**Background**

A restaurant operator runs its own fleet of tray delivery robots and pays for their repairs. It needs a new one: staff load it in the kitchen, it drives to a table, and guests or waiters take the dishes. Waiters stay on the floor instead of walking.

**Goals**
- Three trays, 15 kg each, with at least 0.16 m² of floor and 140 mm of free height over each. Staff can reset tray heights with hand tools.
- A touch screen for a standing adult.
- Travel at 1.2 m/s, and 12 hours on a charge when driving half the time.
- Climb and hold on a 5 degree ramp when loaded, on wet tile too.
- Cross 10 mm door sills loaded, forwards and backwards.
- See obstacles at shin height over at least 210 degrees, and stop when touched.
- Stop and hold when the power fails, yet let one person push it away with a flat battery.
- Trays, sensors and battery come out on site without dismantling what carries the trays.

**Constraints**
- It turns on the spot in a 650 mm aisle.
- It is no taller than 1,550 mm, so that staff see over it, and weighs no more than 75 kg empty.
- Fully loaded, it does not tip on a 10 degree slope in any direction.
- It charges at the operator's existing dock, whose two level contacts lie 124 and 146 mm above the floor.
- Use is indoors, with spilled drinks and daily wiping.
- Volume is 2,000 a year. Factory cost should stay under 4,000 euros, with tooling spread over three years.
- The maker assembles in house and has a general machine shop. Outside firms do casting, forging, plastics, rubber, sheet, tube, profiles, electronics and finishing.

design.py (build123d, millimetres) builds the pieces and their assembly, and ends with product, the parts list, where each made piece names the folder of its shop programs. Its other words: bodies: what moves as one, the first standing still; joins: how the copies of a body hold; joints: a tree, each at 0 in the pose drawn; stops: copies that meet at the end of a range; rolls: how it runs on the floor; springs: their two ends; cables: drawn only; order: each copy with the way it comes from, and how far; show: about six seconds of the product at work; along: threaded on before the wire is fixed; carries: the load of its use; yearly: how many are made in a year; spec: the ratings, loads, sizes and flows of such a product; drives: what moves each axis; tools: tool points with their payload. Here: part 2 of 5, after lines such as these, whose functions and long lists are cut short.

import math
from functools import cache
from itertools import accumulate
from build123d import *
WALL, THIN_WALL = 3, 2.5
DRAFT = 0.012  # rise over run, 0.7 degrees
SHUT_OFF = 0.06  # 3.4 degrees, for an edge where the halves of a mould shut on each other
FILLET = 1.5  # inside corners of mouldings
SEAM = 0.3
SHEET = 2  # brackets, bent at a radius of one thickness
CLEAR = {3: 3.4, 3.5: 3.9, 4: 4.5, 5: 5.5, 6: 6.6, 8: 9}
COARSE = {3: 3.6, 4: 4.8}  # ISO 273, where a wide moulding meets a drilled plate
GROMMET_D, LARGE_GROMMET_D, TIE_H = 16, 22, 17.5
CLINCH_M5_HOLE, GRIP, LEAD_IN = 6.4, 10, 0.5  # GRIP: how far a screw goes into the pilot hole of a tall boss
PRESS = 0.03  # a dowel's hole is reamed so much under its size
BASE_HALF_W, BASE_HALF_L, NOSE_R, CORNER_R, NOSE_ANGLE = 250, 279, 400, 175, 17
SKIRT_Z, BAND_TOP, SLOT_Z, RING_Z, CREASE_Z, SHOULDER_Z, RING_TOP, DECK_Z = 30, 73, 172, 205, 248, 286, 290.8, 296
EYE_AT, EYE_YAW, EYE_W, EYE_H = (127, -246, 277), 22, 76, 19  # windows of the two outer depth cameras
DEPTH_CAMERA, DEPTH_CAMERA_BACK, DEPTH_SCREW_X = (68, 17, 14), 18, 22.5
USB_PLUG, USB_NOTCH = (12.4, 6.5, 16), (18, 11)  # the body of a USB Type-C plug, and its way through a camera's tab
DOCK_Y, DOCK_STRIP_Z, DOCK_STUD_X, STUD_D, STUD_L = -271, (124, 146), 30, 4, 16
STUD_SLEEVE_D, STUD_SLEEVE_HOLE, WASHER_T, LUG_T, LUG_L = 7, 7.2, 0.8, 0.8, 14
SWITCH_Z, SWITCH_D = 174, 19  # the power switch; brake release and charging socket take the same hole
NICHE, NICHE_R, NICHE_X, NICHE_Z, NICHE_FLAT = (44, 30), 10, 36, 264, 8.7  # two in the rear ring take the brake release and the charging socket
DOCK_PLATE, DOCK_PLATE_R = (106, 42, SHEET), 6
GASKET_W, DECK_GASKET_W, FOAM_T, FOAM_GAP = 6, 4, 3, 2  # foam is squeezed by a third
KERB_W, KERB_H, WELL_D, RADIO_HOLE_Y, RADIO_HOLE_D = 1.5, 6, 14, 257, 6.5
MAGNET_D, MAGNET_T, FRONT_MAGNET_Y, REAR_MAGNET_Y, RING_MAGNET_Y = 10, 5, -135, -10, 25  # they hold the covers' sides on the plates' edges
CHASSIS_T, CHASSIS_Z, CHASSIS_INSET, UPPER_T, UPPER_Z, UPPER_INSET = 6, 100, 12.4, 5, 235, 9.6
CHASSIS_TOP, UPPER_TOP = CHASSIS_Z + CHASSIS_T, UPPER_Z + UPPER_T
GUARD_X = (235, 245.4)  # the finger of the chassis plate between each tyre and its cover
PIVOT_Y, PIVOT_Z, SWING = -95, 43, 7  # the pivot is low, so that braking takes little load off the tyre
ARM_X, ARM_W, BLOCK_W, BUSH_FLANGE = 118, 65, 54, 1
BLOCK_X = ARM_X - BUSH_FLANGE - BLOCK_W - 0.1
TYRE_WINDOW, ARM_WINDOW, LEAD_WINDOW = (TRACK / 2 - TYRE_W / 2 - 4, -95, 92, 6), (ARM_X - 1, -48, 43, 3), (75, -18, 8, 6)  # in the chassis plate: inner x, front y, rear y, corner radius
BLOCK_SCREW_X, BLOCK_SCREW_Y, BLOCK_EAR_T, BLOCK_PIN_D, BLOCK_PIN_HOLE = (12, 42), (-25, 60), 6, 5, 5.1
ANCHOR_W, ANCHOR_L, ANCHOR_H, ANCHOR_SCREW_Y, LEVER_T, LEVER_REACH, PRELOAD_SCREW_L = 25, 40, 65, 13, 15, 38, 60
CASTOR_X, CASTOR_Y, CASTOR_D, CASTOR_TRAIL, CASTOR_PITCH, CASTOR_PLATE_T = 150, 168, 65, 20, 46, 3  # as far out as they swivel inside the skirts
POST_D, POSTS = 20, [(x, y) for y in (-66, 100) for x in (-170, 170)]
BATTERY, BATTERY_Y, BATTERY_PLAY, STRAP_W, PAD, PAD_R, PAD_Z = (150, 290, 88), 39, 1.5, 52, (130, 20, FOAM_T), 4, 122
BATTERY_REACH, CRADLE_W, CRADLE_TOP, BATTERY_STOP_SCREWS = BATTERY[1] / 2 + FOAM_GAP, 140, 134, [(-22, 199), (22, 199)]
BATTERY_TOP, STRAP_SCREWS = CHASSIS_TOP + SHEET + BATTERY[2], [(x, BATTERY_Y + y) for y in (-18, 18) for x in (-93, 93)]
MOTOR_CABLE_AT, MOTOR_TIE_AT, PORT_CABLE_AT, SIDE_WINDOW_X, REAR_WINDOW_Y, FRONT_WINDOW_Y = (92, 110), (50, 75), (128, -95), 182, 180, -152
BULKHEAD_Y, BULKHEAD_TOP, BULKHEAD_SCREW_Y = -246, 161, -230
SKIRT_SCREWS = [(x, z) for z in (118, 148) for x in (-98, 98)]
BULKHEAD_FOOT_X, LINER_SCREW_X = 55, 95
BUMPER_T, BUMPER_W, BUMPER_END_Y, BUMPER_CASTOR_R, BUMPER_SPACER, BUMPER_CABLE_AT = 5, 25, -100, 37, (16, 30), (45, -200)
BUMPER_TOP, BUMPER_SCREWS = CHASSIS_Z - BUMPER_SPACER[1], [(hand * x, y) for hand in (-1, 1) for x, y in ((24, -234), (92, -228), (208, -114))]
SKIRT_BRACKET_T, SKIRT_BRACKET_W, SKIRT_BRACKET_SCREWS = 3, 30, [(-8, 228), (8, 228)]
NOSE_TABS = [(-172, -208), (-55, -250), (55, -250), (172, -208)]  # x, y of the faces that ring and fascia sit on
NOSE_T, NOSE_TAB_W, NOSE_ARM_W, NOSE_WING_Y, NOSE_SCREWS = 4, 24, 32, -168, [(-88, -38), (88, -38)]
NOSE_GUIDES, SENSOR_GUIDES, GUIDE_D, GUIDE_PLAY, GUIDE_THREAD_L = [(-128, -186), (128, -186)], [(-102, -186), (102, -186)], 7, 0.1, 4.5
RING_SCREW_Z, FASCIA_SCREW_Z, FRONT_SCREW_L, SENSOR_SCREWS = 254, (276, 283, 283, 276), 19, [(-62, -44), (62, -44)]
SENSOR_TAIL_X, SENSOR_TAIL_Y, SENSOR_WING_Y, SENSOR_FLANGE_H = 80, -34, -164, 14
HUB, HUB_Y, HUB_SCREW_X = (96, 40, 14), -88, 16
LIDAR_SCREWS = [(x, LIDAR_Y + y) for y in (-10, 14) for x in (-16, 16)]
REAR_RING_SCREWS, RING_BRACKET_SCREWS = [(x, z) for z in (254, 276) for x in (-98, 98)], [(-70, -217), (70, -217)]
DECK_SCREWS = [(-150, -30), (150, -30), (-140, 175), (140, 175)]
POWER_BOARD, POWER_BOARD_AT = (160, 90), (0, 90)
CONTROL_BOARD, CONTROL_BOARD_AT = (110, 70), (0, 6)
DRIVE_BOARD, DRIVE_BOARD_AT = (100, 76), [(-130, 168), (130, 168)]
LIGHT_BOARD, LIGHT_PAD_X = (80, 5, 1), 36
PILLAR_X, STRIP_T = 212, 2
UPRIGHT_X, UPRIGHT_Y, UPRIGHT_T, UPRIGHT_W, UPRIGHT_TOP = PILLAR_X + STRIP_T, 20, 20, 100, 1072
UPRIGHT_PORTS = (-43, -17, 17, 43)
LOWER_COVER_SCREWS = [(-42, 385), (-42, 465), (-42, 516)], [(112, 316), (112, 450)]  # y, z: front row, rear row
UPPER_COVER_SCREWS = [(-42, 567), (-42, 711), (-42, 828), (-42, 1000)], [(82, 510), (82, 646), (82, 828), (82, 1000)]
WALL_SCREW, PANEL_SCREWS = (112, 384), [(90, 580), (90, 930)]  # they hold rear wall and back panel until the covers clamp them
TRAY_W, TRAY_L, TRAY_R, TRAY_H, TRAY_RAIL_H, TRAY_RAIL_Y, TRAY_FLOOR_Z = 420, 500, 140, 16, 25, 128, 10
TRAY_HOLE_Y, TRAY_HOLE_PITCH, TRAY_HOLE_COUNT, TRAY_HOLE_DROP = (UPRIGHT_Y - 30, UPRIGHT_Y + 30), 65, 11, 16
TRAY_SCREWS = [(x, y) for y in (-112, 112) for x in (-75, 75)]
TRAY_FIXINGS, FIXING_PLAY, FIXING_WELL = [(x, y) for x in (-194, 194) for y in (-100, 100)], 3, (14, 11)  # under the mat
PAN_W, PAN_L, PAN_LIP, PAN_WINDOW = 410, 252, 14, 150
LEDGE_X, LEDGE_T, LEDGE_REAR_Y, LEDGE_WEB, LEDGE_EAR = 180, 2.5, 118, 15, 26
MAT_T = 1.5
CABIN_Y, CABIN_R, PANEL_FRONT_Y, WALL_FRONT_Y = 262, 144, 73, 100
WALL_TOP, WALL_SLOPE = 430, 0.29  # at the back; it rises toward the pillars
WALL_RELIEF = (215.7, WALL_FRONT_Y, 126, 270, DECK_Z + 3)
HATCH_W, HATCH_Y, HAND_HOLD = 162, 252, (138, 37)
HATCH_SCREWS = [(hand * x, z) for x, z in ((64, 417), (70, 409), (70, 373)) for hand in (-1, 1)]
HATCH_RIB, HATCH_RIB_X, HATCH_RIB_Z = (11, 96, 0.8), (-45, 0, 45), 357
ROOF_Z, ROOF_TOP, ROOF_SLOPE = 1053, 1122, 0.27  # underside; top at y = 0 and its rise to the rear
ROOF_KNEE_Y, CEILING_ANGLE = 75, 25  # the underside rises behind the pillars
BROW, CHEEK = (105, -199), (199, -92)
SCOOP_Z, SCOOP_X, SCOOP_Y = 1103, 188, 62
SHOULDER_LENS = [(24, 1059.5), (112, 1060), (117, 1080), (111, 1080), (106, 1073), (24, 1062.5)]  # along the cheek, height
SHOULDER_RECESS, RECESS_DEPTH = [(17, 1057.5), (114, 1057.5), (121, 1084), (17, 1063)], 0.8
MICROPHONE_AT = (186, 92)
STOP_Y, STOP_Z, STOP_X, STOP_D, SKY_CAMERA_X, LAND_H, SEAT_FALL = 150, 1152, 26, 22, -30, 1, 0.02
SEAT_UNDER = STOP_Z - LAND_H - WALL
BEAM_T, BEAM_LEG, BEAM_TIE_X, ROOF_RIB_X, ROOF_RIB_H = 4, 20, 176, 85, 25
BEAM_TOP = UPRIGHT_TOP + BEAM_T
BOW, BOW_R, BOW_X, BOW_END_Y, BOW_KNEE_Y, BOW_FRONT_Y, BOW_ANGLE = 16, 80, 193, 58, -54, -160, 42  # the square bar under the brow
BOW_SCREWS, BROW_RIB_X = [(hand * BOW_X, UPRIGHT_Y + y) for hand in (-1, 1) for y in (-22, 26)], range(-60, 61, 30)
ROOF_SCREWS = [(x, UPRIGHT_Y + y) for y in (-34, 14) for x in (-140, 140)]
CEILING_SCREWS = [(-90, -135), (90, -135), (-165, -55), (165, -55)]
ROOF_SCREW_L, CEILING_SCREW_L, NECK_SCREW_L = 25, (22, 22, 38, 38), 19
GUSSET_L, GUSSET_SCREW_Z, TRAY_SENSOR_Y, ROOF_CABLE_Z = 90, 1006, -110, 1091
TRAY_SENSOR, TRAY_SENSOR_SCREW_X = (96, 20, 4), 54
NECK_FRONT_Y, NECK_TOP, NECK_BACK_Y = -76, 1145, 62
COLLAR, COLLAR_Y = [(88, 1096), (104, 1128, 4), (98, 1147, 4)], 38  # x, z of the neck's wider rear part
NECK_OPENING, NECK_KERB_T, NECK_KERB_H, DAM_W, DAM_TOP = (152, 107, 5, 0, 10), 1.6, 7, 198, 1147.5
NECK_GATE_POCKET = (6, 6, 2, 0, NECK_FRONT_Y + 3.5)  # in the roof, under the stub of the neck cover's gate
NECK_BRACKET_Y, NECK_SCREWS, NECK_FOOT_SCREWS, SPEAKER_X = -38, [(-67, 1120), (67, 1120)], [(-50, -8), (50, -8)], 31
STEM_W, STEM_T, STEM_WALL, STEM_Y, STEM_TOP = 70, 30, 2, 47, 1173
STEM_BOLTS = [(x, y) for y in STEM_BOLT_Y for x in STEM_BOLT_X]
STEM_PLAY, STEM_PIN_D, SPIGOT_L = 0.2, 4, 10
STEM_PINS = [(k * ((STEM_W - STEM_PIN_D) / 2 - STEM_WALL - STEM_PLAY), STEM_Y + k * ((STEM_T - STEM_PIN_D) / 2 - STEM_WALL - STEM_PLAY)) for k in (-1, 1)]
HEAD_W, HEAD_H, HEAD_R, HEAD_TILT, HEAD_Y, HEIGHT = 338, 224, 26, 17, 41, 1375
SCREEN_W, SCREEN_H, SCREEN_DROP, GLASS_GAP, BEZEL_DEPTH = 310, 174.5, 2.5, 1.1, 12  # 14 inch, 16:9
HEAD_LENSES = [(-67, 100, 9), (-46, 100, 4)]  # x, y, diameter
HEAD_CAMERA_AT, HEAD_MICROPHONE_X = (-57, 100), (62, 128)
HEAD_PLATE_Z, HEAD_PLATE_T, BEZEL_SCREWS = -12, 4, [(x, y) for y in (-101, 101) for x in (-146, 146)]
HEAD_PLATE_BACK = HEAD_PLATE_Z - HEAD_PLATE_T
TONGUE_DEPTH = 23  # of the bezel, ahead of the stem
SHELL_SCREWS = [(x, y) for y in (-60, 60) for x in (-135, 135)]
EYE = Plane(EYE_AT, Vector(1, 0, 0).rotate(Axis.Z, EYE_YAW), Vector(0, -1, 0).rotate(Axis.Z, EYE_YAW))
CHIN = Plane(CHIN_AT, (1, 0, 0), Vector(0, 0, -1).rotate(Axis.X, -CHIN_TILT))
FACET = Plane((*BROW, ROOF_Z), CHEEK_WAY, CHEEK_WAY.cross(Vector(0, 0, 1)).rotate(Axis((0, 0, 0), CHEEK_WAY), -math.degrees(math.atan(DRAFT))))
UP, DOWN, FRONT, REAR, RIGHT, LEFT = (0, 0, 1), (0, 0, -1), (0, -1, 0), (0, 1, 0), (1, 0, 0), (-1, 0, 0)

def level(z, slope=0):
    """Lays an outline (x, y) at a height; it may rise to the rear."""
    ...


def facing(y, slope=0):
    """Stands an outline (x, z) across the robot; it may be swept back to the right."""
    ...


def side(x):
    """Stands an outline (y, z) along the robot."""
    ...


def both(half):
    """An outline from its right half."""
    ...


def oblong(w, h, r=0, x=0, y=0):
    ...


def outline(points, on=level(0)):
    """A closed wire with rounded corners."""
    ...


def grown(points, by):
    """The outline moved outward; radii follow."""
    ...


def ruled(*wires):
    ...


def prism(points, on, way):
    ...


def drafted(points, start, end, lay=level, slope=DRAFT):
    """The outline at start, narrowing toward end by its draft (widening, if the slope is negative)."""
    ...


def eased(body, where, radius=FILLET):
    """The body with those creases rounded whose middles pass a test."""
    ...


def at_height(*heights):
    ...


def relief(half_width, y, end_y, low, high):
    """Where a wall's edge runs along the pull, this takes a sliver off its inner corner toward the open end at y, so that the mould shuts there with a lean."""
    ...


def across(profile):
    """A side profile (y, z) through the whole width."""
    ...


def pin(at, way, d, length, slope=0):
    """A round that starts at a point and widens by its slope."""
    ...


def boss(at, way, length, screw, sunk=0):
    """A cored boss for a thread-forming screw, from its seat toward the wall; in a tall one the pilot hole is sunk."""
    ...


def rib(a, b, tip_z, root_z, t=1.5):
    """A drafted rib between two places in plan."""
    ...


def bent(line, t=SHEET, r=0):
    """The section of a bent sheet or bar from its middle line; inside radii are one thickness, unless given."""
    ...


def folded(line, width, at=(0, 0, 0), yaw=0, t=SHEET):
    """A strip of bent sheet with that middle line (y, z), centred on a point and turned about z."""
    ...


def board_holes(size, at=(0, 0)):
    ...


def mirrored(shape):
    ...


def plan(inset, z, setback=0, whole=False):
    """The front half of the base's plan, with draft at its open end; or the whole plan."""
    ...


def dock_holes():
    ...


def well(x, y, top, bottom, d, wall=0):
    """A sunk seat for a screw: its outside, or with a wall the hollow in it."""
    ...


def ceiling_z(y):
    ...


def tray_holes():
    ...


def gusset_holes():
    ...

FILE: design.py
def cover_screws():
    return [place for rows in (LOWER_COVER_SCREWS, UPPER_COVER_SCREWS) for row in rows for place in row]


def make_inner_strip():
    """The dark inner face of a pillar, with the rows of tray holes."""
    foot, top = DECK_Z + SEAM, ROOF_Z - SEAM
    with BuildPart() as strip:
        with BuildSketch(Plane.YZ):
            make_face(outline([(-35, foot, 1), (125, foot, 2), (125, 520, 200), (102, 680, 400), (102, 950, 400), (112, top, 2),
                               (-56, top, 1), (-56, 400, 100), (-50, 336, 100)]).edges())
            with Locations(tray_holes() + gusset_holes()):
                Circle(CLEAR[5] / 2, mode=Mode.SUBTRACT)
            with Locations(cover_screws()):
                Circle(CLEAR[3.5] / 2, mode=Mode.SUBTRACT)
            holes([WALL_SCREW, *PANEL_SCREWS], 3)
            with Locations((UPRIGHT_Y, DECK_Z)):  # over the deck's kerb
                RectangleRounded(UPRIGHT_W + 2 * KERB_W + 2, 2 * KERB_H + 1, 1, mode=Mode.SUBTRACT)
        extrude(amount=STRIP_T)
    return strip.part


def tray_plan(inset):
    return oblong(TRAY_W - 2 * inset, TRAY_L - 2 * inset, TRAY_R - inset)


def fixing_wells(wall=0):
    """Sunk seats for the four screws that hold a tray on its brackets; with a wall, their outside."""
    return [drafted(grown(oblong(*FIXING_WELL, FIXING_WELL[1] / 2 - 0.2, x, y), wall), WALL - 2 * wall, TRAY_FLOOR_Z - wall, slope=-DRAFT if not wall else -0.02) for x, y in TRAY_FIXINGS]


def make_tray():
    under, rim = TRAY_FLOOR_Z - WALL, 3.5
    with BuildPart() as tray:
        add(drafted(tray_plan(0), 0, TRAY_RAIL_H))
        add(across(both([(300, -1), (300, TRAY_H), (TRAY_RAIL_Y + 16, TRAY_H, 8), (TRAY_RAIL_Y, TRAY_RAIL_H - 0.1, 8)])), mode=Mode.INTERSECT)
        add(eased(drafted(tray_plan(rim), TRAY_FLOOR_Z, TRAY_RAIL_H, slope=-0.05), at_height(TRAY_FLOOR_Z)), mode=Mode.SUBTRACT)
        add(eased(drafted(tray_plan(rim - 0.8), 0, under), at_height(under), FILLET / 2), mode=Mode.SUBTRACT)
        ribs = [rib((x, -260), (x, 260), 0, under + 1, 1.6) for x in range(-180, 181, 30)]
        ribs += [rib((-220, y), (220, y), 0, under + 1) for y in range(-200, 201, 50)]
        inside = drafted(tray_plan(1.5), -1, under + 2)
        add([r & inside for r in ribs])
        add([boss((x, y, 0), UP, under + 1, 3.5) for x, y in TRAY_SCREWS])
        add([pin((x, y, under - 1), UP, 2.68, 2.2, -0.01) for x, y in TRAY_SCREWS], mode=Mode.SUBTRACT)
        add(fixing_wells(WALL / 2))
        add(fixing_wells(), mode=Mode.SUBTRACT)
        with BuildSketch():
            with Locations(TRAY_FIXINGS):
                SlotCenterToCenter(FIXING_PLAY, CLEAR[5])
        extrude(amount=WALL, mode=Mode.SUBTRACT)
    return tray.part


def make_mat():
    """Silicone, with nine fields of nested ribs that keep dishes from sliding."""
    fields = [(0, 0, 92, 48, 40)] + [(i * 149, 0, 50, 54, 16) for i in (-1, 1)]  # middle, half length, half width, point
    fields += [(i * 125, k * 124, 76, 62, 32) for i in (-1, 1) for k in (-1, 1)]
    with BuildPart() as mat:
        with BuildSketch():
            RectangleRounded(TRAY_W - 10, TRAY_L - 10, TRAY_R - 5)
        extrude(amount=MAT_T)
        with BuildSketch(Plane.XY.offset(MAT_T)):
            shapes = [([(x + u, y + v) for u, v in both([(a - tip, -b), (a, 0), (a - tip, b)])], min(a, b) - 6) for x, y, a, b, tip in fields]
            shapes += [(both([(74, k * 60), (43, k * 124), (74, k * 190), (30, k * 232)]), 28) for k in (-1, 1)]
            for shape, depth in shapes:
                for inset in range(0, depth, 9):
                    add(Face(outline(grown(shape, -inset)), [outline(grown(shape, -inset - 3))]))
            RectangleRounded(TRAY_W - 22, TRAY_L - 22, TRAY_R - 11, mode=Mode.INTERSECT)
        extrude(amount=0.6, dir=UP)
    return mat.part


def make_tray_support():
    """A wide pan under the tray; its two lips carry it from bracket to bracket, and it clears the pillars by 7 a side."""
    half = PAN_L / 2 - SHEET / 2
    with BuildPart() as support:
        add(folded(both([(half, -PAN_LIP), (half, -SHEET / 2)]), 2 * (LEDGE_X - 3)))
        with BuildSketch(Plane.XY.offset(-SHEET)):
            RectangleRounded(PAN_W, PAN_L - 6 * SHEET, 6)
        extrude(amount=SHEET)
        with BuildSketch():
            with GridLocations(PAN_WINDOW + 30, 0, 2, 1):
                RectangleRounded(PAN_WINDOW, PAN_WINDOW, 15)
            with Locations(TRAY_FIXINGS):
                SlotCenterToCenter(FIXING_PLAY, CLEAR[5])
            with Locations(TRAY_SCREWS):
                Circle(CLEAR[3.5] / 2)
        extrude(amount=-SHEET, mode=Mode.SUBTRACT)
    return support.part


@cache
def make_right_tray_bracket():
    """A ledge that the tray slides onto. Its two screws go into other holes to set the height, and a slot in its bend clears the heads of the covers' front screws."""
    web, top, (front, rear) = PILLAR_X - LEDGE_T / 2, -SHEET - LEDGE_T / 2, TRAY_HOLE_Y
    ear = [(front - 18, 1 - LEDGE_WEB), (front - 8, -LEDGE_EAR, 4), (rear + 8, -LEDGE_EAR, 4), (rear + 18, 1 - LEDGE_WEB)]
    with BuildPart() as bracket:
        add(folded([(LEDGE_X, top), (web, top), (web, -LEDGE_WEB)], LEDGE_REAR_Y + PAN_L / 2, (0, (LEDGE_REAR_Y - PAN_L / 2) / 2, 0), -90, LEDGE_T))
        add(prism(ear, side(PILLAR_X), (-LEDGE_T, 0, 0)))
        add(prism(oblong(12, 9, 0, PILLAR_X, LOWER_COVER_SCREWS[0][0][0]), level(0), (0, 0, -9)), mode=Mode.SUBTRACT)
        add([pin((PILLAR_X, y, -TRAY_HOLE_DROP), LEFT, CLEAR[5], LEDGE_T) for y in TRAY_HOLE_Y], mode=Mode.SUBTRACT)
        add([pin((x, y, -SHEET), DOWN, CLINCH_M5_HOLE, LEDGE_T) for x, y in TRAY_FIXINGS[2:]], mode=Mode.SUBTRACT)
    return bracket.part


def make_left_tray_bracket():
    return mirror(make_right_tray_bracket(), Plane.YZ)


def cabin_plan(out, front, flare=0):
    """The U round the back of the trays, from its inner face outward."""
    x = UPRIGHT_X + out
    return both([(x + flare * (CABIN_Y - CABIN_R - front), front), (x - flare * CABIN_R, CABIN_Y + out, CABIN_R + out)])


def wall_top(y):
    return WALL_TOP + WALL_SLOPE * (CABIN_Y - y)


def rear_wall_body(wall=0):
    return prism(cabin_plan(WALL + 0.08 - wall, WALL_FRONT_Y - 20, DRAFT), level(280), (0, 0, 220))


def wall_slots():
    """Open slots for the wall's own screws and the lower covers' rear screws."""
    slots = [(*WALL_SCREW, 1.7), *((y, z, 2.1) for y, z in LOWER_COVER_SCREWS[1])]
    return [across([(90, z - r - 1.5), (y + r + 0.1, z - r, r - 0.1), (y + r + 0.1, z + r, r - 0.1), (90, z + r + 1.5)]) for y, z, r in slots]


def make_rear_wall():
    foot = DECK_Z + 0.1
    with BuildPart() as wall:
        add(rear_wall_body())
        add(rear_wall_body(WALL), mode=Mode.SUBTRACT)
        add(across([(WALL_FRONT_Y, foot), (270, foot + 2), (270, wall_top(270)), (WALL_FRONT_Y, wall_top(WALL_FRONT_Y))]), mode=Mode.INTERSECT)
        add([*wall_slots(), relief(*WALL_RELIEF)], mode=Mode.SUBTRACT)
        add([boss((x, HATCH_Y + THIN_WALL, z), REAR, CABIN_Y - HATCH_Y - 1, 2.9) for x, z in HATCH_SCREWS])
    return wall.part


def hatch_body(wall=0):
    face = oblong(HATCH_W, WALL_TOP - DECK_Z - 4, 4, 0, (WALL_TOP + DECK_Z) / 2 + 1)
    return drafted(grown(face, -wall), HATCH_Y + wall, CABIN_Y - 1 + wall, facing, -DRAFT)


def hatch_notch():
    """For the receiver's cable."""
    return drafted(oblong(8, 12, 0, 0, DECK_Z + 2), HATCH_Y + THIN_WALL, CABIN_Y, facing, -SHUT_OFF)


def make_hatch():
    """Covers the call button's receiver."""
    with BuildPart() as hatch:
        add(hatch_body())
        add(eased(hatch_body(THIN_WALL), lambda p: p.Y < CABIN_Y - 5, THIN_WALL / 2), mode=Mode.SUBTRACT)
        add([drafted(oblong(*HATCH_RIB[:2], 1.5, x, HATCH_RIB_Z), HATCH_Y, HATCH_Y - HATCH_RIB[2], facing, 0.5) for x in HATCH_RIB_X])
        add([pin((x, HATCH_Y, z), REAR, CLEAR[3], THIN_WALL) for x, z in HATCH_SCREWS], mode=Mode.SUBTRACT)
        add(hatch_notch(), mode=Mode.SUBTRACT)
    return hatch.part


def panel_foot(y):
    return wall_top(y) + 3


def panel_top(y):
    return ROOF_Z - 1.5 + (y - ROOF_KNEE_Y) * math.tan(math.radians(CEILING_ANGLE))


def hand_hold():
    foot = panel_foot(CABIN_Y)
    return both([(HAND_HOLD[0] / 2, foot - 1), (HAND_HOLD[0] / 2, foot + 0.2), (HAND_HOLD[0] / 2 - 3, foot + 3), (HAND_HOLD[0] / 2 - 17, foot + HAND_HOLD[1], 12)])


def make_back_panel():
    """Smoked acrylic, bent hot; the notch at its foot is a hand hold."""
    profile = [(y, edge(y)) for y, edge in ((PANEL_FRONT_Y, panel_foot), (280, panel_foot), (280, panel_top), (PANEL_FRONT_Y, panel_top))]
    path = outline(cabin_plan(0, PANEL_FRONT_Y - 10), level(400)).edges().sort_by(Axis.Y)[1:]
    skin = Shell([face for edge in path for face in (Face.extrude(edge, (0, 0, 800)) & across(profile)).faces()])
    with BuildPart() as panel:
        add(Solid.thicken(skin, -WALL))
        add(prism(hand_hold(), facing(CABIN_Y - 1), (0, 6, 0)), mode=Mode.SUBTRACT)
        add([pin((-230, y, z), RIGHT, CLEAR[4], 460) for y, z in UPPER_COVER_SCREWS[1] + PANEL_SCREWS], mode=Mode.SUBTRACT)
    return panel.part


# ---------------------------------------------------------------- roof, neck and head

ROOF_PLAN = both([(*BROW, 4), (*CHEEK, 4), (PILLAR_X - SEAM, -62, 4), (PILLAR_X - SEAM, CABIN_Y + WALL, 142)])


def roof_z(y):
    return ROOF_TOP + ROOF_SLOPE * y


def scoop(wall=0):
    """The dish in the roof where the neck stands; its floor drains to the front."""
    floor = both([(SCOOP_X - 14, -140, 20), (SCOOP_X - 14, SCOOP_Y - 30, 22)])
    rows = [(0, 0), (12, 2.5), (19, 9), (26, 26), (33, 46)]
    return ruled(*(outline(grown(floor, out * (1 if k else 0) + wall * (0.1, 0.45, 0.85, 0.93, 0.94)[k]), level(SCOOP_Z + up - wall * (1, 0.9, 0.55, 0.36, 0.33)[k], 0.025))
                   for k, (out, up) in enumerate(rows)))


@cache
def roof_body(wall=0, inner_wall=0):
    """The slab, with a bevel round its top, the scoop, and a seat for the stop button and the ceiling camera, which drains to the front."""
    drop = inner_wall * math.hypot(1, ROOF_SLOPE)
    sides = drafted(grown(ROOF_PLAN, 13 * DRAFT - wall), ROOF_Z - 13, 1210)
    cap = ruled(outline(grown(ROOF_PLAN, 12), level(ROOF_TOP - 200, ROOF_SLOPE)), outline(grown(ROOF_PLAN, 12), level(ROOF_TOP - 14 - 1.25 * drop, ROOF_SLOPE)),
                outline(grown(ROOF_PLAN, -7.5 - 0.35 * inner_wall), level(ROOF_TOP - drop, ROOF_SLOPE)))
    fall = 0 if inner_wall else SEAT_FALL
    seat = drafted(grown(oblong(112, 92, 14, 0, STOP_Y - 20), 0.8 * inner_wall), STOP_Z - LAND_H - inner_wall, 1190, lambda z: level(z - fall * STOP_Y, fall), -0.3)
    if wall == WALL:  # fillets under the bevel, round the seat and behind the scoop
        room = eased(sides & cap, lambda p: p.Z > roof_z(p.Y) - 20) - seat
        room = eased(room, lambda p: abs(p.X) < ROOF_RIB_X and SCOOP_Y < p.Y < STOP_Y + 40 and p.Z > roof_z(p.Y) - drop - 0.1) - scoop(wall)
        return eased(room, lambda p: abs(p.X) < SCOOP_X and COLLAR_Y < p.Y < ROOF_KNEE_Y and p.Z > roof_z(p.Y) - drop - 0.1)
    return (sides & cap) - [scoop(inner_wall), seat if wall else eased(seat, lambda p: p.Z < STOP_Z)]


def under_roof(lift=0):
    return across([(-300, 1000), (300, 1000), (300, ceiling_z(300) + lift), (ROOF_KNEE_Y, ROOF_Z + lift), (-300, ROOF_Z + lift)])


def beam_notches():
    foot, top = ROOF_Z - 10, 1098
    notch = across([(UPRIGHT_Y + y, *rest) for y, *rest in both([(53, foot), (53 - SHUT_OFF * (top - foot), top, 4)])])
    return notch & prism(oblong(100, 200, 0, PILLAR_X + 40, 0), level(1000), (0, 0, 200))


def shoulder_cuts(reach=3):
    """The opening for the right-hand lens and the shallow recess round it; their far ends lean so that a slide draws them sideways."""
    cuts = []
    for corners_, play, depth in ((SHOULDER_LENS, 0.15, WALL + 0.1), (SHOULDER_RECESS, 0, RECESS_DEPTH)):
        shape, rise = grown([(s, z - ROOF_Z) for s, z in corners_], play), reach + depth
        mouth = [(s + (0.92 * rise if k in (1, 2) else 0), z) for k, (s, z, _) in enumerate(grown(shape, 0.04 * rise))]
        cuts.append(ruled(outline(shape, level(-depth)), outline(mouth, level(reach))).moved(FACET.location))
    return cuts


def microphone_plane(x):
    y = MICROPHONE_AT[1]
    return Plane((x, y, roof_z(y)), (1, 0, 0), (0, -ROOF_SLOPE, 1))


DAM_Y = NECK_OPENING[4] + NECK_OPENING[1] / 2 + DRAFT * (DAM_TOP - SCOOP_Z + 10)


def neck_kerb():
    """A kerb round the neck's opening, and the wall that closes the neck's back and turns water aside."""
    low, high = SCOOP_Z + NECK_KERB_H, DAM_TOP - GASKET_W - SEAM
    kerb = drafted(grown(oblong(*NECK_OPENING), NECK_KERB_T + 0.2), SCOOP_Z - 10, DAM_TOP, slope=0.01)
    kerb &= across([(-60, SCOOP_Z - 10), (DAM_Y, SCOOP_Z - 10), (DAM_Y, high), (SCOOP_Y - 6, high), (SCOOP_Y - 22, low + 1), (-60, low - 1)])
    return [kerb, drafted(oblong(DAM_W, SHEET, 0, 0, DAM_Y + SHEET / 2), DAM_TOP, roof_z(DAM_Y) - WALL, slope=-DRAFT)]


def brow_ribs():
    """They sit on the bow, and carry the brow ahead of it."""
    y = BOW_FRONT_Y - BOW / 2 - 1
    over_bow = across([(BROW[1], ROOF_Z + WALL), (y, ROOF_Z + WALL), (y + SEAM, UPRIGHT_TOP), (y + 24, UPRIGHT_TOP), (y + 60, SCOOP_Z - 9), (BROW[1], SCOOP_Z - 9)])
    return [rib((x, BROW[1]), (x, y + 60), ROOF_Z, SCOOP_Z, 1.3) & over_bow for x in BROW_RIB_X]


def make_roof():
    with BuildPart() as roof:
        add(roof_body())
        add([roof_body(WALL, WALL), under_roof()], mode=Mode.SUBTRACT)
        add([*shoulder_cuts(), *map(mirrored, shoulder_cuts())], mode=Mode.SUBTRACT)
        add([pin((x, MICROPHONE_AT[1], roof_z(MICROPHONE_AT[1]) - 6), UP, 3, 12, DRAFT) for x in (-MICROPHONE_AT[0], MICROPHONE_AT[0])], mode=Mode.SUBTRACT)
        add([beam_notches(), mirrored(beam_notches())], mode=Mode.SUBTRACT)
        add(drafted(oblong(*NECK_GATE_POCKET), SCOOP_Z - 2.5, SCOOP_Z, slope=-0.2), mode=Mode.SUBTRACT)
        inside = roof_body(WALL / 2, WALL / 2)
        add([wall - inside for wall in neck_kerb()])
        add(drafted(oblong(*NECK_OPENING), SCOOP_Z - 10, 1150, slope=-DRAFT), mode=Mode.SUBTRACT)
        for x, land, d in ((STOP_X, 31, STOP_D), (SKY_CAMERA_X, 20, 14)):
            add(pin((x, STOP_Y, STOP_Z), DOWN, land, 2 * LAND_H, 0.3))
            add(pin((x, STOP_Y, SEAT_UNDER), UP, d + 0.3, WALL + LAND_H, DRAFT), mode=Mode.SUBTRACT)
        add(drafted(oblong(3.2, 4, 0, STOP_X, STOP_Y + STOP_D / 2), SEAT_UNDER, STOP_Z, slope=-DRAFT), mode=Mode.SUBTRACT)  # keyway of IEC 60947-5-1
        add([r & inside for r in brow_ribs()])
        add([drafted(oblong(1.4, 220, 0, x, SCOOP_Y + 106), ROOF_TOP - WALL - ROOF_RIB_H, ROOF_TOP, lambda z: level(z, ROOF_SLOPE), -0.01) & inside
             for x in (-ROOF_RIB_X, ROOF_RIB_X)])  # they take a blow on the stop button
        add([boss((x, y, BEAM_TOP), UP, 32, 3.5, ROOF_SCREW_L - BEAM_T - GRIP) & inside for x, y in ROOF_SCREWS])
        add([boss((x, y, ROOF_Z + SHEET), UP, 50, 3.5, length - SHEET - GRIP) & inside for (x, y), length in zip(CEILING_SCREWS, CEILING_SCREW_L)])
    return roof.part


@cache
def make_right_shoulder_lens():
    """Set in from behind; ribs on its face, and two pads that carry the light board."""
    (start, low), (end, _) = SHOULDER_LENS[:2]
    with BuildPart() as lens:
        add(drafted([(start - 6, 3), (end + 8, 3), (end + 8, 24), (end - 8, 24), (start - 6, 10.5)], -WALL - 1.5, -WALL - 0.02))
        add(drafted([(s, z - ROOF_Z) for s, z in SHOULDER_LENS], -WALL - 1.5, -0.8))
        for s in range(start + 8, end - 8, 6):
            height = 2 + (s - start) * 0.125
            add(drafted(oblong(2.6, height, 0, s, low - ROOF_Z + 0.7 + height / 2), -1, -0.2, slope=0.2))
        add([drafted(oblong(2, 5, 0, s, 7), -WALL - 1, -WALL - 3.5) for s in (start + 4, start + 2 + LIGHT_BOARD[0])])
    return lens.part


def make_left_shoulder_lens():
    return mirror(make_right_shoulder_lens(), Plane.YZ)


def make_ceiling():
    """Closes the roof from below."""
    mid, far = ROOF_Z + SHEET / 2, CABIN_Y + 20
    knee = ROOF_KNEE_Y - SHEET / 2 * math.tan(math.radians(CEILING_ANGLE / 2))
    slant = Plane((0, ROOF_KNEE_Y, ROOF_Z), (1, 0, 0), Vector(UP).rotate(Axis.X, CEILING_ANGLE))
    half, length = PILLAR_X - WALL - 2, (CABIN_Y - 3 - ROOF_KNEE_Y) / math.cos(math.radians(CEILING_ANGLE))
    with BuildPart() as ceiling:
        add(folded([(ROOF_KNEE_Y - 10, mid), (knee, mid), (knee + 10, mid + 10 * math.tan(math.radians(CEILING_ANGLE)))], 2 * half))
        with BuildSketch(Plane.XY.offset(ROOF_Z)):
            make_face(outline(both([(BROW[0] - 2, BROW[1] + 4, 3), (CHEEK[0] - 4, CHEEK[1] + 1, 3), (half, -61, 3), (half, ROOF_KNEE_Y - 5)])).edges())
            with Locations(CEILING_SCREWS):
                Circle(CLEAR[3.5] / 2, mode=Mode.SUBTRACT)
            with Locations((0, TRAY_SENSOR_Y)):
                RectangleRounded(TRAY_SENSOR[0] + 2 * SEAM, TRAY_SENSOR[1] + 2 * SEAM, 4, mode=Mode.SUBTRACT)
            holes([(hand * TRAY_SENSOR_SCREW_X, TRAY_SENSOR_Y) for hand in (-1, 1)], CLEAR[4])
        extrude(amount=SHEET)
        with BuildSketch(slant):
            make_face(outline(both([(half, 5), (half, length, 150)])).edges())
        extrude(amount=SHEET)
    return ceiling.part


def gusset_section():
    """Outline and void of the extrusion."""
    foot = GUSSET_SCREW_Z - 8
    return ([(0, foot, 0.5), (0, ROOF_Z, 0.5), (-23, ROOF_Z, 0.5), (-23, ROOF_Z - 3, 0.5), (-3, ROOF_Z - 20, 45), (-3, foot, 1)],
            [[(-2.5, ROOF_Z - 2.5, 1.5), (-18, ROOF_Z - 2.5, 1), (-2.5, ROOF_Z - 19, 1)]])


def make_gusset():
    """An extruded cove between pillar and ceiling."""
    skin, voids = gusset_section()
    with BuildPart() as gusset:
        with BuildSketch(Plane.XZ):
            add(Face(outline(skin), [outline(void) for void in voids]))
        extrude(amount=GUSSET_L / 2, both=True)
        add([pin((0, y - UPRIGHT_Y, z), LEFT, CLEAR[5], 5) for y, z in gusset_holes()], mode=Mode.SUBTRACT)
    return gusset.part

@cache
def neck_body(wall=0):
    """The speakers' housing, and the wider collar behind it."""
    foot = both([(84, NECK_FRONT_Y - 6, 18), (93, 100)])
    top = both([(79, NECK_FRONT_Y + 29, 16), (89, 100)])
    housing = ruled(outline(grown(foot, -1.22 * wall), level(SCOOP_Z - 10, 0.025)), outline(grown(top, -1.15 * wall), level(NECK_TOP - 3 - 0.6 * wall, 0.025)),
                    outline(grown(top, -5 - 0.8 * wall), level(NECK_TOP - wall, 0.025)))
    collar = drafted(grown(both(COLLAR), -wall), COLLAR_Y + wall, 110, facing, -0.02)
    if wall == THIN_WALL:
        housing, collar = eased(housing, lambda p: p.Y < 95 and p.Z > NECK_TOP - 9), eased(collar, lambda p: p.Y < COLLAR_Y + 3 and p.Z > SCOOP_Z, THIN_WALL / 2)
    return housing + collar


def grille():
    """Staggered holes that fade out to the sides: x, z, diameter."""
    places = [((i + k % 2 / 2) * 5.8, 1107.5 + 3.1 * k) for k in range(10) for i in range(-10, 11 - k % 2)]
    return [(x, z, 2.8 if abs(x) < 48 else 2.2 if abs(x) < 54 else 1.6) for x, z in places]


def neck_room():
    """All that lies over the roof and ahead of its dam."""
    return scoop(-SEAM) & across([(-120, 1080), (NECK_BACK_Y, 1080), (NECK_BACK_Y, 1160), (-120, 1160)])


def stem_notch():
    """With room for the stem's gasket."""
    return prism(both([(STEM_W / 2 + FOAM_GAP - 0.2, STEM_Y - STEM_T / 2 - FOAM_GAP, 3), (STEM_W / 2 + FOAM_GAP + 0.4, SCOOP_Y + 20)]), level(1130), (0, 0, 30))


def make_neck_cover():
    with BuildPart() as neck:
        add(neck_body())
        add(neck_body(THIN_WALL), mode=Mode.SUBTRACT)
        add(neck_room(), mode=Mode.INTERSECT)
        add(stem_notch(), mode=Mode.SUBTRACT)
        add([pin((x, NECK_FRONT_Y - 3 + 0.72 * (z - SCOOP_Z), z), REAR, d, 11, 0.01) for x, z, d in grille()], mode=Mode.SUBTRACT)
        add([boss((x, NECK_BRACKET_Y, z), FRONT, 28, 3.5, NECK_SCREW_L - SHEET - GRIP) & neck_body(THIN_WALL / 2) for x, z in NECK_SCREWS])
    return neck.part


def head_plan(inset):
    return oblong(HEAD_W - 2 * inset, HEAD_H - 2 * inset, HEAD_R - inset)


def bezel_body(wall=0):
    return ruled(*(outline(head_plan(inset), level(z)) for z, inset in
                   [(-BEZEL_DEPTH - wall, wall), (-1.2 - wall, 0.2 + wall), (-wall, 1.4 + wall)]))


def make_bezel():
    with BuildPart() as bezel:
        add(bezel_body())
        add(bezel_body(THIN_WALL), mode=Mode.SUBTRACT)
        add(drafted(oblong(SCREEN_W + 2 * GLASS_GAP, SCREEN_H + 2 * GLASS_GAP, 1.5, 0, -SCREEN_DROP), -THIN_WALL, 0, slope=-0.05), mode=Mode.SUBTRACT)
        add([pin((x, y, 0), DOWN, d, THIN_WALL) for x, y, d in HEAD_LENSES], mode=Mode.SUBTRACT)
        add([boss((x, y, HEAD_PLATE_Z), UP, -HEAD_PLATE_Z - 1.5, 2.9) for x, y in BEZEL_SCREWS])
        root, tip = (oblong(STEM_W + 1 - 2 * SEAM - taper, THIN_WALL - taper, 0, 0, (THIN_WALL + taper / 2 - HEAD_H) / 2) for taper in (0, 0.8))
        add(ruled(outline(root, level(-BEZEL_DEPTH)), outline(tip, level(-TONGUE_DEPTH))))  # closes the shell's notch ahead of the stem
    return bezel.part


@cache
def head_shell_body(wall=0):
    """The back swells over the computer."""
    rows = [(-BEZEL_DEPTH - 0.2 + wall, head_plan(wall)), (-28 + 0.4 * wall, head_plan(1.5 + wall)), (-33 + 0.9 * wall, head_plan(8 + 0.5 * wall)),
            (-56 + wall, oblong(214 - 0.6 * wall, 146 - 0.8 * wall, 18, 0, -13))]
    body = ruled(*(outline(shape, level(z)) for z, shape in rows))
    return eased(body, lambda p: p.Z < -BEZEL_DEPTH) if wall else body


def head_microphone_ports():
    places = [i * x for x in HEAD_MICROPHONE_X for i in (-1, 1)]
    return [prism([(x - 3, -BEZEL_DEPTH + 1), (x + 3, -BEZEL_DEPTH + 1), (x + 2.5, -BEZEL_DEPTH - 8, 2), (x - 2.5, -BEZEL_DEPTH - 8, 2)], facing(-HEAD_H / 2 - 5), (0, 10, 0))
            for x in places]


def make_head_shell():
    """Its notch is open to the rim, so that it comes off with the head on the stem."""
    seat, room = HEAD_PLATE_BACK, head_shell_body(THIN_WALL)
    for x, y in SHELL_SCREWS:
        room = eased(room - well(x, y, -50, seat, 12), lambda p: p.Z < seat - WALL and math.hypot(p.X - x, p.Y - y) < 7, THIN_WALL / 2)
    with BuildPart() as shell:
        add(head_shell_body())
        add([room, *head_microphone_ports()], mode=Mode.SUBTRACT)
        add(drafted(oblong(STEM_W + 1, 40, 1, 0, -106), -BEZEL_DEPTH, -60, slope=-DRAFT), mode=Mode.SUBTRACT)
        add([well(x, y, -50, seat, 12, 2.2) for x, y in SHELL_SCREWS], mode=Mode.SUBTRACT)
        add([pin((x, y, seat), DOWN, COARSE[3], 2.2) for x, y in SHELL_SCREWS], mode=Mode.SUBTRACT)
        add([drafted(oblong(3, 36, 1.4, x, 25), -52, -57, slope=-0.03) for x in range(-63, 64, 9)], mode=Mode.SUBTRACT)  # vents
    return shell.part



def castor_places():
    return [(i * CASTOR_X, k * CASTOR_Y) for k in (-1, 1) for i in (-1, 1)]


def castor_screws():
    return [(x + i * CASTOR_PITCH / 2, y + k * CASTOR_PITCH / 2) for x, y in castor_places() for k in (-1, 1) for i in (-1, 1)]


def block_screws():
    return [(hand * (BLOCK_X + x), PIVOT_Y + y) for hand in (-1, 1) for y in BLOCK_SCREW_Y for x in BLOCK_SCREW_X]


def block_pins():
    return [(hand * (BLOCK_X + BLOCK_W / 2), PIVOT_Y + y) for hand in (-1, 1) for y in BLOCK_SCREW_Y]


def anchor_screws():
    return [(0, PIVOT_Y + k * ANCHOR_SCREW_Y) for k in (-1, 1)]


def bulkhead_screws():
    return [(hand * BULKHEAD_FOOT_X, BULKHEAD_SCREW_Y) for hand in (-1, 1)]


def skirt_bracket_screws():
    return [(middle + x, y) for middle, _ in SKIRT_SCREWS[:2] for x, y in SKIRT_BRACKET_SCREWS]


def drive_spacers():
    return [place for at in DRIVE_BOARD_AT for place in board_holes(DRIVE_BOARD, at)]


def upper_spacers():
    return board_holes(POWER_BOARD, POWER_BOARD_AT) + board_holes(CONTROL_BOARD, CONTROL_BOARD_AT)


def upright_screws(ports=UPRIGHT_PORTS):
    return [(hand * (UPRIGHT_X + UPRIGHT_T / 2), UPRIGHT_Y + y) for hand in (-1, 1) for y in ports]


def upright_cable_ways():
    return [(hand * (UPRIGHT_X + 11), UPRIGHT_Y) for hand in (-1, 1)]


def chassis_cable_ways():
    return [(hand * MOTOR_CABLE_AT[0], MOTOR_CABLE_AT[1]) for hand in (-1, 1)] + [BUMPER_CABLE_AT]


def motor_ties():
    return [(hand * MOTOR_TIE_AT[0], MOTOR_TIE_AT[1]) for hand in (-1, 1)]


def beam_ties():
    return [(hand * BEAM_TIE_X, UPRIGHT_Y) for hand in (-1, 1)]


def holes(places, d):
    """Round holes in the open sketch."""
    add([Face(Wire.make_circle(d / 2, Plane((*place, 0)))) for place in places], mode=Mode.SUBTRACT)


def make_chassis_plate():
    """Each tyre, swing arm and motor's leads rise into a window. The arm's back meets the plate only when its buffer is squeezed nearly to half, which guards the torsion bar."""
    (inner, outer), tip, reach = GUARD_X, REAR_MAGNET_Y - MAGNET_D, TYRE_WINDOW[2]
    guard = [(inner, tip, 3), (outer, tip, 3), (outer, 25, 200), (outer - 2.4, reach + 8, 30), (210, 145), (210, reach), (inner, reach, 10)]
    with BuildPart() as plate:
        with BuildSketch(Plane.XY.offset(CHASSIS_Z)):
            make_face(plan(CHASSIS_INSET, 0, whole=True).edges())
            Rectangle(2 * BASE_HALF_W, -2 * BULKHEAD_Y, mode=Mode.INTERSECT)
            for x, front, rear, radius in (TYRE_WINDOW, ARM_WINDOW, LEAD_WINDOW):
                with Locations([(hand * 300, (front + rear) / 2) for hand in (-1, 1)]):
                    RectangleRounded(2 * (300 - x), rear - front, radius, mode=Mode.SUBTRACT)
            for hand in (-1, 1):
                make_face(outline([(hand * x, *rest) for x, *rest in guard[::hand]]).edges())
            holes(castor_screws() + block_screws() + anchor_screws() + BUMPER_SCREWS, 6)
            holes(block_pins(), BLOCK_PIN_HOLE)
            holes(STRAP_SCREWS + BATTERY_STOP_SCREWS + skirt_bracket_screws(), 5)
            holes(motor_ties(), 4)
            holes(drive_spacers(), 3)
            holes(POSTS, CLEAR[6])
            holes(bulkhead_screws(), CLEAR[5])
            holes(chassis_cable_ways(), LARGE_GROMMET_D)
        extrude(amount=CHASSIS_T)
    return plate.part


def make_bumper_bar():
    """It hangs from the chassis on six spacers, behind the bumper band, and takes a push or a knock off the skirt."""
    with BuildPart() as bar:
        with BuildSketch(Plane.XY.offset(BUMPER_TOP)):
            make_face(plan(CHASSIS_INSET, 0, whole=True).edges())
            make_face(plan(CHASSIS_INSET + BUMPER_W, 0, whole=True).edges(), mode=Mode.SUBTRACT)
            with Locations(BUMPER_SCREWS):
                Circle(BUMPER_SPACER[0] / 2 + 3)
            with Locations(castor_places()[:2]):
                Circle(BUMPER_CASTOR_R, mode=Mode.SUBTRACT)
            with Locations((0, BUMPER_END_Y)):
                Rectangle(2 * BASE_HALF_W, BASE_HALF_L, align=(Align.CENTER, Align.MAX), mode=Mode.INTERSECT)
            holes(BUMPER_SCREWS, CLEAR[6])
        extrude(amount=-BUMPER_T)
    return bar.part


def make_upper_plate():
    """The rear window lies over the battery, clear of the drive boards; the notch in front lets the lidar and the hub's screws slide out."""
    (inner_x, inner_y), (outer_x, outer_y) = ((x, y + 2 * NOSE_T + 1) for x, y in NOSE_TABS[2:])
    edge = both([(inner_x + NOSE_TAB_W, inner_y, 10), (outer_x - NOSE_TAB_W, outer_y, 10), (BASE_HALF_W, outer_y), (BASE_HALF_W, -BULKHEAD_Y)])
    with BuildPart() as plate:
        with BuildSketch(Plane.XY.offset(UPPER_Z)):
            make_face(plan(UPPER_INSET, 0, whole=True).edges())
            make_face(outline(edge).edges(), mode=Mode.INTERSECT)
            with Locations((0, REAR_WINDOW_Y)):
                RectangleRounded(140, 56, 12, mode=Mode.SUBTRACT)
            with Locations((0, inner_y)):
                RectangleRounded(60, 2 * (HUB_Y + 10 - inner_y), 8, mode=Mode.SUBTRACT)
            with Locations((-SIDE_WINDOW_X, UPRIGHT_Y - 5), (SIDE_WINDOW_X, UPRIGHT_Y - 5)):
                RectangleRounded(26, 50, 8, mode=Mode.SUBTRACT)
            holes(upright_cable_ways(), GROMMET_D)
            holes([PORT_CABLE_AT], LARGE_GROMMET_D)
            holes(POSTS, CLEAR[6])
            holes(upright_screws(), CLEAR[8])
            holes(SENSOR_SCREWS + SENSOR_GUIDES + NOSE_GUIDES + [(x, -y) for x, y in RING_BRACKET_SCREWS], 5)
            holes(NOSE_SCREWS, CLEAR[5])
            holes(DECK_SCREWS, 4)
            holes(upper_spacers(), 3)
        extrude(amount=UPPER_T)
    return plate.part


POST_THREAD, POST_DRILLED = 16, 20


def make_post():
    length = UPPER_Z - CHASSIS_TOP
    with BuildPart() as post:
        with BuildSketch(Plane.XZ):
            end = [(0, POST_DRILLED + 1.5), (2.5, POST_DRILLED), (2.5, POST_THREAD), (3, POST_THREAD), (3, 0), (POST_D / 2 - LEAD_IN, 0), (POST_D / 2, LEAD_IN)]
            Polygon(*end, *((r, length - z) for r, z in reversed(end)), align=None)
        revolve(axis=Axis.Z)
    return post.part


def make_bulkhead():
    """Carries the front skirt; the window passes the port camera's plug."""
    web, low, high = BULKHEAD_Y + SHEET / 2, CHASSIS_TOP + SHEET / 2, BULKHEAD_TOP - SHEET / 2
    edge = BULKHEAD_SCREW_Y + 8
    with BuildPart() as bulkhead:
        add(folded([(web, low + 5), (web, high), (edge, high)], 220))
        add(folded([(edge, low), (web, low), (web, low + 10)], 150))
        add(prism(oblong(84, 32, 5, 0, 133), facing(BULKHEAD_Y), (0, SHEET, 0)), mode=Mode.SUBTRACT)
        add([pin((x, BULKHEAD_Y, z), REAR, CLEAR[3.5], SHEET) for x, z in SKIRT_SCREWS], mode=Mode.SUBTRACT)
        add([pin((x, BULKHEAD_SCREW_Y, BULKHEAD_TOP), DOWN, CLEAR[3.5], SHEET) for x in (-LINER_SCREW_X, LINER_SCREW_X)], mode=Mode.SUBTRACT)
        add([pin((x, BULKHEAD_SCREW_Y, CHASSIS_TOP), UP, CLINCH_M5_HOLE, SHEET) for x in (-BULKHEAD_FOOT_X, BULKHEAD_FOOT_X)], mode=Mode.SUBTRACT)
    return bulkhead.part


def make_skirt_bracket():
    """One on each side of the battery's way out takes the rear skirt's screws."""
    web, low, seats = -BULKHEAD_Y - SKIRT_BRACKET_T / 2, CHASSIS_TOP + SKIRT_BRACKET_T / 2, [z for _, z in SKIRT_SCREWS[::2]]
    with BuildPart() as bracket:
        add(folded([(SKIRT_BRACKET_SCREWS[0][1] - 9, low), (web, low), (web, seats[1] + 8)], SKIRT_BRACKET_W, t=SKIRT_BRACKET_T))
        add([pin((x, y, CHASSIS_TOP), UP, CLEAR[5], SKIRT_BRACKET_T) for x, y in SKIRT_BRACKET_SCREWS], mode=Mode.SUBTRACT)
        add([pin((0, -BULKHEAD_Y, z), FRONT, 4, SKIRT_BRACKET_T) for z in seats], mode=Mode.SUBTRACT)
    return bracket.part


def keyed_hole(x):
    """With a flat, so that neither the brake release nor the charging socket turns in it."""
    return pin((x, BULKHEAD_Y, NICHE_Z), REAR, SWITCH_D + 0.2, SHEET) - prism(oblong(SWITCH_D, 4, 0, x, NICHE_Z + NICHE_FLAT + 2.1), facing(BULKHEAD_Y), (0, SHEET, 0))


def make_ring_bracket():
    """Its outer tabs carry the rear ring, its inner ones the brake release and the charging socket."""
    web, low = BULKHEAD_Y + SHEET / 2, UPPER_TOP + SHEET / 2
    with BuildPart() as bracket:
        with BuildSketch(Plane.XY.offset(UPPER_TOP)):
            with Locations((0, BULKHEAD_Y + 6)):
                RectangleRounded(224, 31, 2, align=(Align.CENTER, Align.MIN))
            holes(RING_BRACKET_SCREWS, CLEAR[5])
        extrude(amount=SHEET)
        add([folded([(web + 10, low), (web, low), (web, z + 7)], 20, (x, 0, 0)) for x, z in REAR_RING_SCREWS[2:]])
        add([pin((x, BULKHEAD_Y, z), REAR, CLEAR[3.5], SHEET) for x, z in REAR_RING_SCREWS], mode=Mode.SUBTRACT)
        add([folded([(web + 10, low), (web, low), (web, NICHE_Z + 16)], 36, (x, 0, 0)) for x in (-NICHE_X, NICHE_X)])
        add([keyed_hole(x) for x in (-NICHE_X, NICHE_X)], mode=Mode.SUBTRACT)
    return bracket.part


def opposite(plane):
    """The same place on the other side of the robot, for a piece that is its own mirror image."""
    return Plane((-plane.origin.X, plane.origin.Y, plane.origin.Z), (plane.x_dir.X, -plane.x_dir.Y, -plane.x_dir.Z), (-plane.z_dir.X, plane.z_dir.Y, plane.z_dir.Z))


DEPTH_PLANES = (opposite(EYE), CHIN, EYE)


def guide_slot(x, y, mouth):
    """It slides onto a shoulder screw, with a lead-in at its mouth."""
    r = GUIDE_D / 2 + GUIDE_PLAY
    return [(x + u, v, radius) for u, v, radius in both([(r, y - r, r), (r, mouth - 6, 0), (r + 3, mouth + 1, 0)])]


def make_sensor_bracket():
    """A drawer for the lidar, the three depth cameras and their hub; no cover touches it. Two shoulder screws locate it and hold it down in front,
    and the two screws in its flanged tail lie under the lid. Each camera's tab is notched for its plug."""
    low, back = UPPER_TOP + SHEET / 2, DEPTH_CAMERA_BACK + SHEET / 2
    root = [EYE.from_local_coords((u, 0, -DEPTH_CAMERA_BACK - 6)) for u in (-31, 31)]
    chin = CHIN.from_local_coords((0, 0, -back))
    knee, tip = chin - CHIN.y_dir * ((chin.Z - low) / CHIN.y_dir.Z), chin + CHIN.y_dir * 7
    tail, (notch_w, notch_h) = SENSOR_TAIL_X - 3 * SHEET, USB_NOTCH
    with BuildPart() as bracket:
        with BuildSketch(Plane.XY.offset(UPPER_TOP)):
            make_face(outline(both([(35, knee.Y + 3), *((p.X, p.Y) for p in root), (root[1].X - 18, SENSOR_WING_Y, 4), (tail, SENSOR_WING_Y), (tail, SENSOR_TAIL_Y)])).edges())
            with Locations((0, FRONT_WINDOW_Y)):
                SlotOverall(50, 24, mode=Mode.SUBTRACT)
            for x, y in SENSOR_GUIDES:
                make_face(outline(guide_slot(x, y, SENSOR_WING_Y)).edges(), mode=Mode.SUBTRACT)
            holes(SENSOR_SCREWS, CLEAR[5])
            holes(LIDAR_SCREWS + [(hand * HUB_SCREW_X, HUB_Y) for hand in (-1, 1)], CLEAR[3])
        extrude(amount=SHEET)
        flange, length = SENSOR_TAIL_X - SHEET / 2, SENSOR_TAIL_Y - SENSOR_WING_Y - 4
        add([folded([(tail - 4, low), (flange, low), (flange, UPPER_TOP + SENSOR_FLANGE_H)], length, (0, SENSOR_TAIL_Y - length / 2, 0), yaw) for yaw in (-90, 90)])
        add(folded([(knee.Y + 5, low), (knee.Y, low), (tip.Y, tip.Z)], 58))
        for hand in (-1, 1):
            add(folded([(back + 9, low), (back, low), (back, EYE_AT[2] + 8)], 58, (hand * EYE_AT[0], EYE_AT[1], 0), hand * EYE_YAW))
        for plane in DEPTH_PLANES:
            add([pin(plane.from_local_coords((u, 0, -DEPTH_CAMERA_BACK)), -plane.z_dir, CLEAR[3], SHEET) for u in (-DEPTH_SCREW_X, DEPTH_SCREW_X)], mode=Mode.SUBTRACT)
            add(prism(oblong(notch_w, 2 * notch_h, 2, 0, notch_h / 2), level(-DEPTH_CAMERA_BACK), (0, 0, -SHEET)).moved(plane.location), mode=Mode.SUBTRACT)
    return bracket.part


@cache
def make_right_nose_bracket():
    """It carries half of the front ring and the fascia, and slides in under the upper plate: a push on the nose goes into the plate by a shoulder screw
    and by the screw in its tail, which lies under the lid."""
    (inner_x, inner_y), (outer_x, outer_y) = ((x, y + 2 * NOSE_T + 2) for x, y in NOSE_TABS[2:])
    (arm_x, arm_y), half, arm, mid = NOSE_SCREWS[1], NOSE_TAB_W / 2, NOSE_ARM_W / 2, UPPER_Z - NOSE_T / 2
    with BuildPart() as bracket:
        with BuildSketch(Plane.XY.offset(UPPER_Z)):
            make_face(outline([(inner_x - half, inner_y), (inner_x + 2 * half, inner_y, 4), (outer_x - 2 * half, outer_y, 4), (outer_x + half, outer_y), (outer_x + half, NOSE_WING_Y, 6),
                               (arm_x + arm, NOSE_WING_Y, 6), (arm_x + arm, arm_y + 12, 8), (arm_x - arm, arm_y + 12, 8), (arm_x - arm, NOSE_WING_Y, 20), (inner_x - half, outer_y - 10, 20)]).edges())
            make_face(outline(guide_slot(*NOSE_GUIDES[1], NOSE_WING_Y)).edges(), mode=Mode.SUBTRACT)
            holes(NOSE_SCREWS[1:], 5)
        extrude(amount=-NOSE_T)
        for (x, y), z in zip(NOSE_TABS[2:], FASCIA_SCREW_Z[2:]):
            add(folded([(4 * NOSE_T, mid), (NOSE_T / 2, mid), (NOSE_T / 2, z + 4.5)], NOSE_TAB_W, (x, y, 0), t=NOSE_T))
            add([pin((x, y, RING_SCREW_Z), REAR, CLEAR[3.5], NOSE_T), pin((x, y, z), REAR, CLEAR[3], NOSE_T)], mode=Mode.SUBTRACT)
    return bracket.part


def make_left_nose_bracket():
    return mirror(make_right_nose_bracket(), Plane.YZ)


def make_battery_cradle():
    """Open to the rear, where the battery slides in."""
    front, low = BATTERY_Y - BATTERY_REACH - SHEET / 2, CHASSIS_TOP + SHEET / 2
    with BuildPart() as cradle:
        add(folded([(front, CRADLE_TOP), (front, low), (BATTERY_Y + BATTERY[1] / 2, low)], CRADLE_W))
        with BuildSketch(Plane.XY.offset(CHASSIS_TOP)):
            with Locations((0, BATTERY_Y)):
                RectangleRounded(BATTERY[0] + 56, STRAP_W, 4)
            holes(STRAP_SCREWS, CLEAR[5])
        extrude(amount=SHEET)
    return cradle.part


def make_battery_strap():
    """A fixed tunnel over the battery."""
    half, low, high = BATTERY[0] / 2 + BATTERY_PLAY + SHEET / 2, CHASSIS_TOP + 1.5 * SHEET, BATTERY_TOP + BATTERY_PLAY + SHEET / 2
    with BuildPart() as strap:
        add(folded(both([(half + 25, low), (half, low), (half, high)]), STRAP_W, (0, BATTERY_Y, 0), 90))
        add([pin((x, y, CHASSIS_TOP), UP, CLEAR[5], 2 * SHEET) for x, y in STRAP_SCREWS], mode=Mode.SUBTRACT)
    return strap.part


def make_battery_stop():
    """Squeezes the battery between two pads; its slots take up the pack's length."""
    web, low = BATTERY_Y + BATTERY_REACH + SHEET / 2, CHASSIS_TOP + SHEET / 2
    with BuildPart() as stop:
        add(folded([(web, CRADLE_TOP), (web, low), (web + 22, low)], CRADLE_W))
        with BuildSketch(Plane.XY.offset(CHASSIS_TOP)):
            with Locations(BATTERY_STOP_SCREWS):
                SlotCenterToCenter(3, CLEAR[5], rotation=90)
        extrude(amount=SHEET, mode=Mode.SUBTRACT)
    return stop.part


def make_battery_pad():
    with BuildPart() as pad:
        with BuildSketch():
            RectangleRounded(*PAD[:2], PAD_R)
        extrude(amount=PAD[2])
    return pad.part


def make_dock_plate():
    """Insulating carrier of the charging strips."""
    with BuildPart() as plate:
        with BuildSketch(Plane.XZ.offset(-DOCK_Y)):
            with Locations((0, sum(DOCK_STRIP_Z) / 2)):
                RectangleRounded(*DOCK_PLATE[:2], DOCK_PLATE_R)
            holes(dock_holes(), STUD_SLEEVE_HOLE)
        extrude(amount=SHEET)
    return plate.part


def make_charging_strip():
    with BuildPart() as strip:
        with BuildSketch():
            SlotOverall(96, 14)
            holes([(-DOCK_STUD_X, 0), (DOCK_STUD_X, 0)], STUD_D)
        extrude(amount=SHEET)
    return strip.part


UPRIGHT_THREAD = 22


def upright_section():
    """Outline, voids and screw ports of the extrusion; its thick wall takes the trays' screws."""
    return oblong(UPRIGHT_T, UPRIGHT_W, 2), [oblong(12.5, w, 2, 1.25, y) for y, w in ((-30, 13), (0, 21), (30, 13))], [(0, y) for y in UPRIGHT_PORTS]


def make_upright():
    skin, voids, ports = upright_section()
    with BuildPart() as upright:
        with BuildSketch(Plane.XY.offset(UPPER_TOP)):
            add(Face(outline(skin), [outline(void) for void in voids]))
            holes(ports, 6.8)
        extrude(amount=UPRIGHT_TOP - UPPER_TOP)
        add([pin((x, y, UPPER_TOP), UP, 8, UPRIGHT_THREAD) for x, y in ports], mode=Mode.SUBTRACT)
        add([pin((x, y, UPRIGHT_TOP), DOWN, 8, UPRIGHT_THREAD) for x, y in ports[1:3]], mode=Mode.SUBTRACT)
        add([pin((-UPRIGHT_T / 2, y - UPRIGHT_Y, z), RIGHT, 5, 6) for y, z in tray_holes() + gusset_holes()], mode=Mode.SUBTRACT)
    return upright.part


def make_crossbeam():
    """Its front leg ends short, where the bow comes in."""
    half, top, end_w = (UPRIGHT_W - BEAM_T) / 2, BEAM_TOP - BEAM_T / 2, UPRIGHT_W - 6 * BEAM_T
    with BuildPart() as beam:
        add(folded(both([(half, BEAM_TOP - BEAM_LEG), (half, top)]), 2 * (PILLAR_X - 6), (0, UPRIGHT_Y, 0), t=BEAM_T))
        add([prism(oblong(80, 40, 3, hand * (BOW_X - BOW / 2 + 37), UPRIGHT_Y - end_w / 2 - 20), level(BEAM_TOP), (0, 0, -BEAM_LEG)) for hand in (-1, 1)], mode=Mode.SUBTRACT)
        with BuildSketch(Plane.XY.offset(UPRIGHT_TOP)):
            with Locations((0, UPRIGHT_Y)):
                RectangleRounded(2 * (UPRIGHT_X + UPRIGHT_T + BEAM_T), end_w, 16)
            holes(upright_cable_ways(), GROMMET_D)
            holes(upright_screws(UPRIGHT_PORTS[1:3]), CLEAR[8])
        extrude(amount=BEAM_T)
        add([pin((x, y, UPRIGHT_TOP), UP, CLEAR[5], BEAM_T) for x, y in STEM_BOLTS + NECK_FOOT_SCREWS], mode=Mode.SUBTRACT)
        add([pin((x, y, UPRIGHT_TOP), UP, CLEAR[4], BEAM_T) for x, y in ROOF_SCREWS], mode=Mode.SUBTRACT)
        add([pin((x, y, UPRIGHT_TOP), UP, CLEAR[6], BEAM_T) for x, y in BOW_SCREWS], mode=Mode.SUBTRACT)
        add([pin((x, y, UPRIGHT_TOP), UP, 4, BEAM_T) for x, y in beam_ties()], mode=Mode.SUBTRACT)
        add([pin((x, y, UPRIGHT_TOP), UP, STEM_PIN_D - PRESS, BEAM_T) for x, y in STEM_PINS], mode=Mode.SUBTRACT)
    return beam.part


def bow_line():
    """From the left end round the brow to the right one."""
    corner_x = BOW_X - (BOW_KNEE_Y - BOW_FRONT_Y) * math.tan(math.radians(BOW_ANGLE))
    return both([(-BOW_X, BOW_END_Y), (-BOW_X, BOW_KNEE_Y), (-corner_x, BOW_FRONT_Y)])


def make_bow():
    """It takes a hand's lean on the brow to the tops of the uprights."""
    with BuildPart() as bow:
        with BuildSketch(Plane.XY.offset(UPRIGHT_TOP)):
            make_face(outline(bent(bow_line(), BOW, BOW_R - BOW / 2)).edges())
            holes(BOW_SCREWS, 6)
        extrude(amount=BOW, dir=DOWN)
    return bow.part
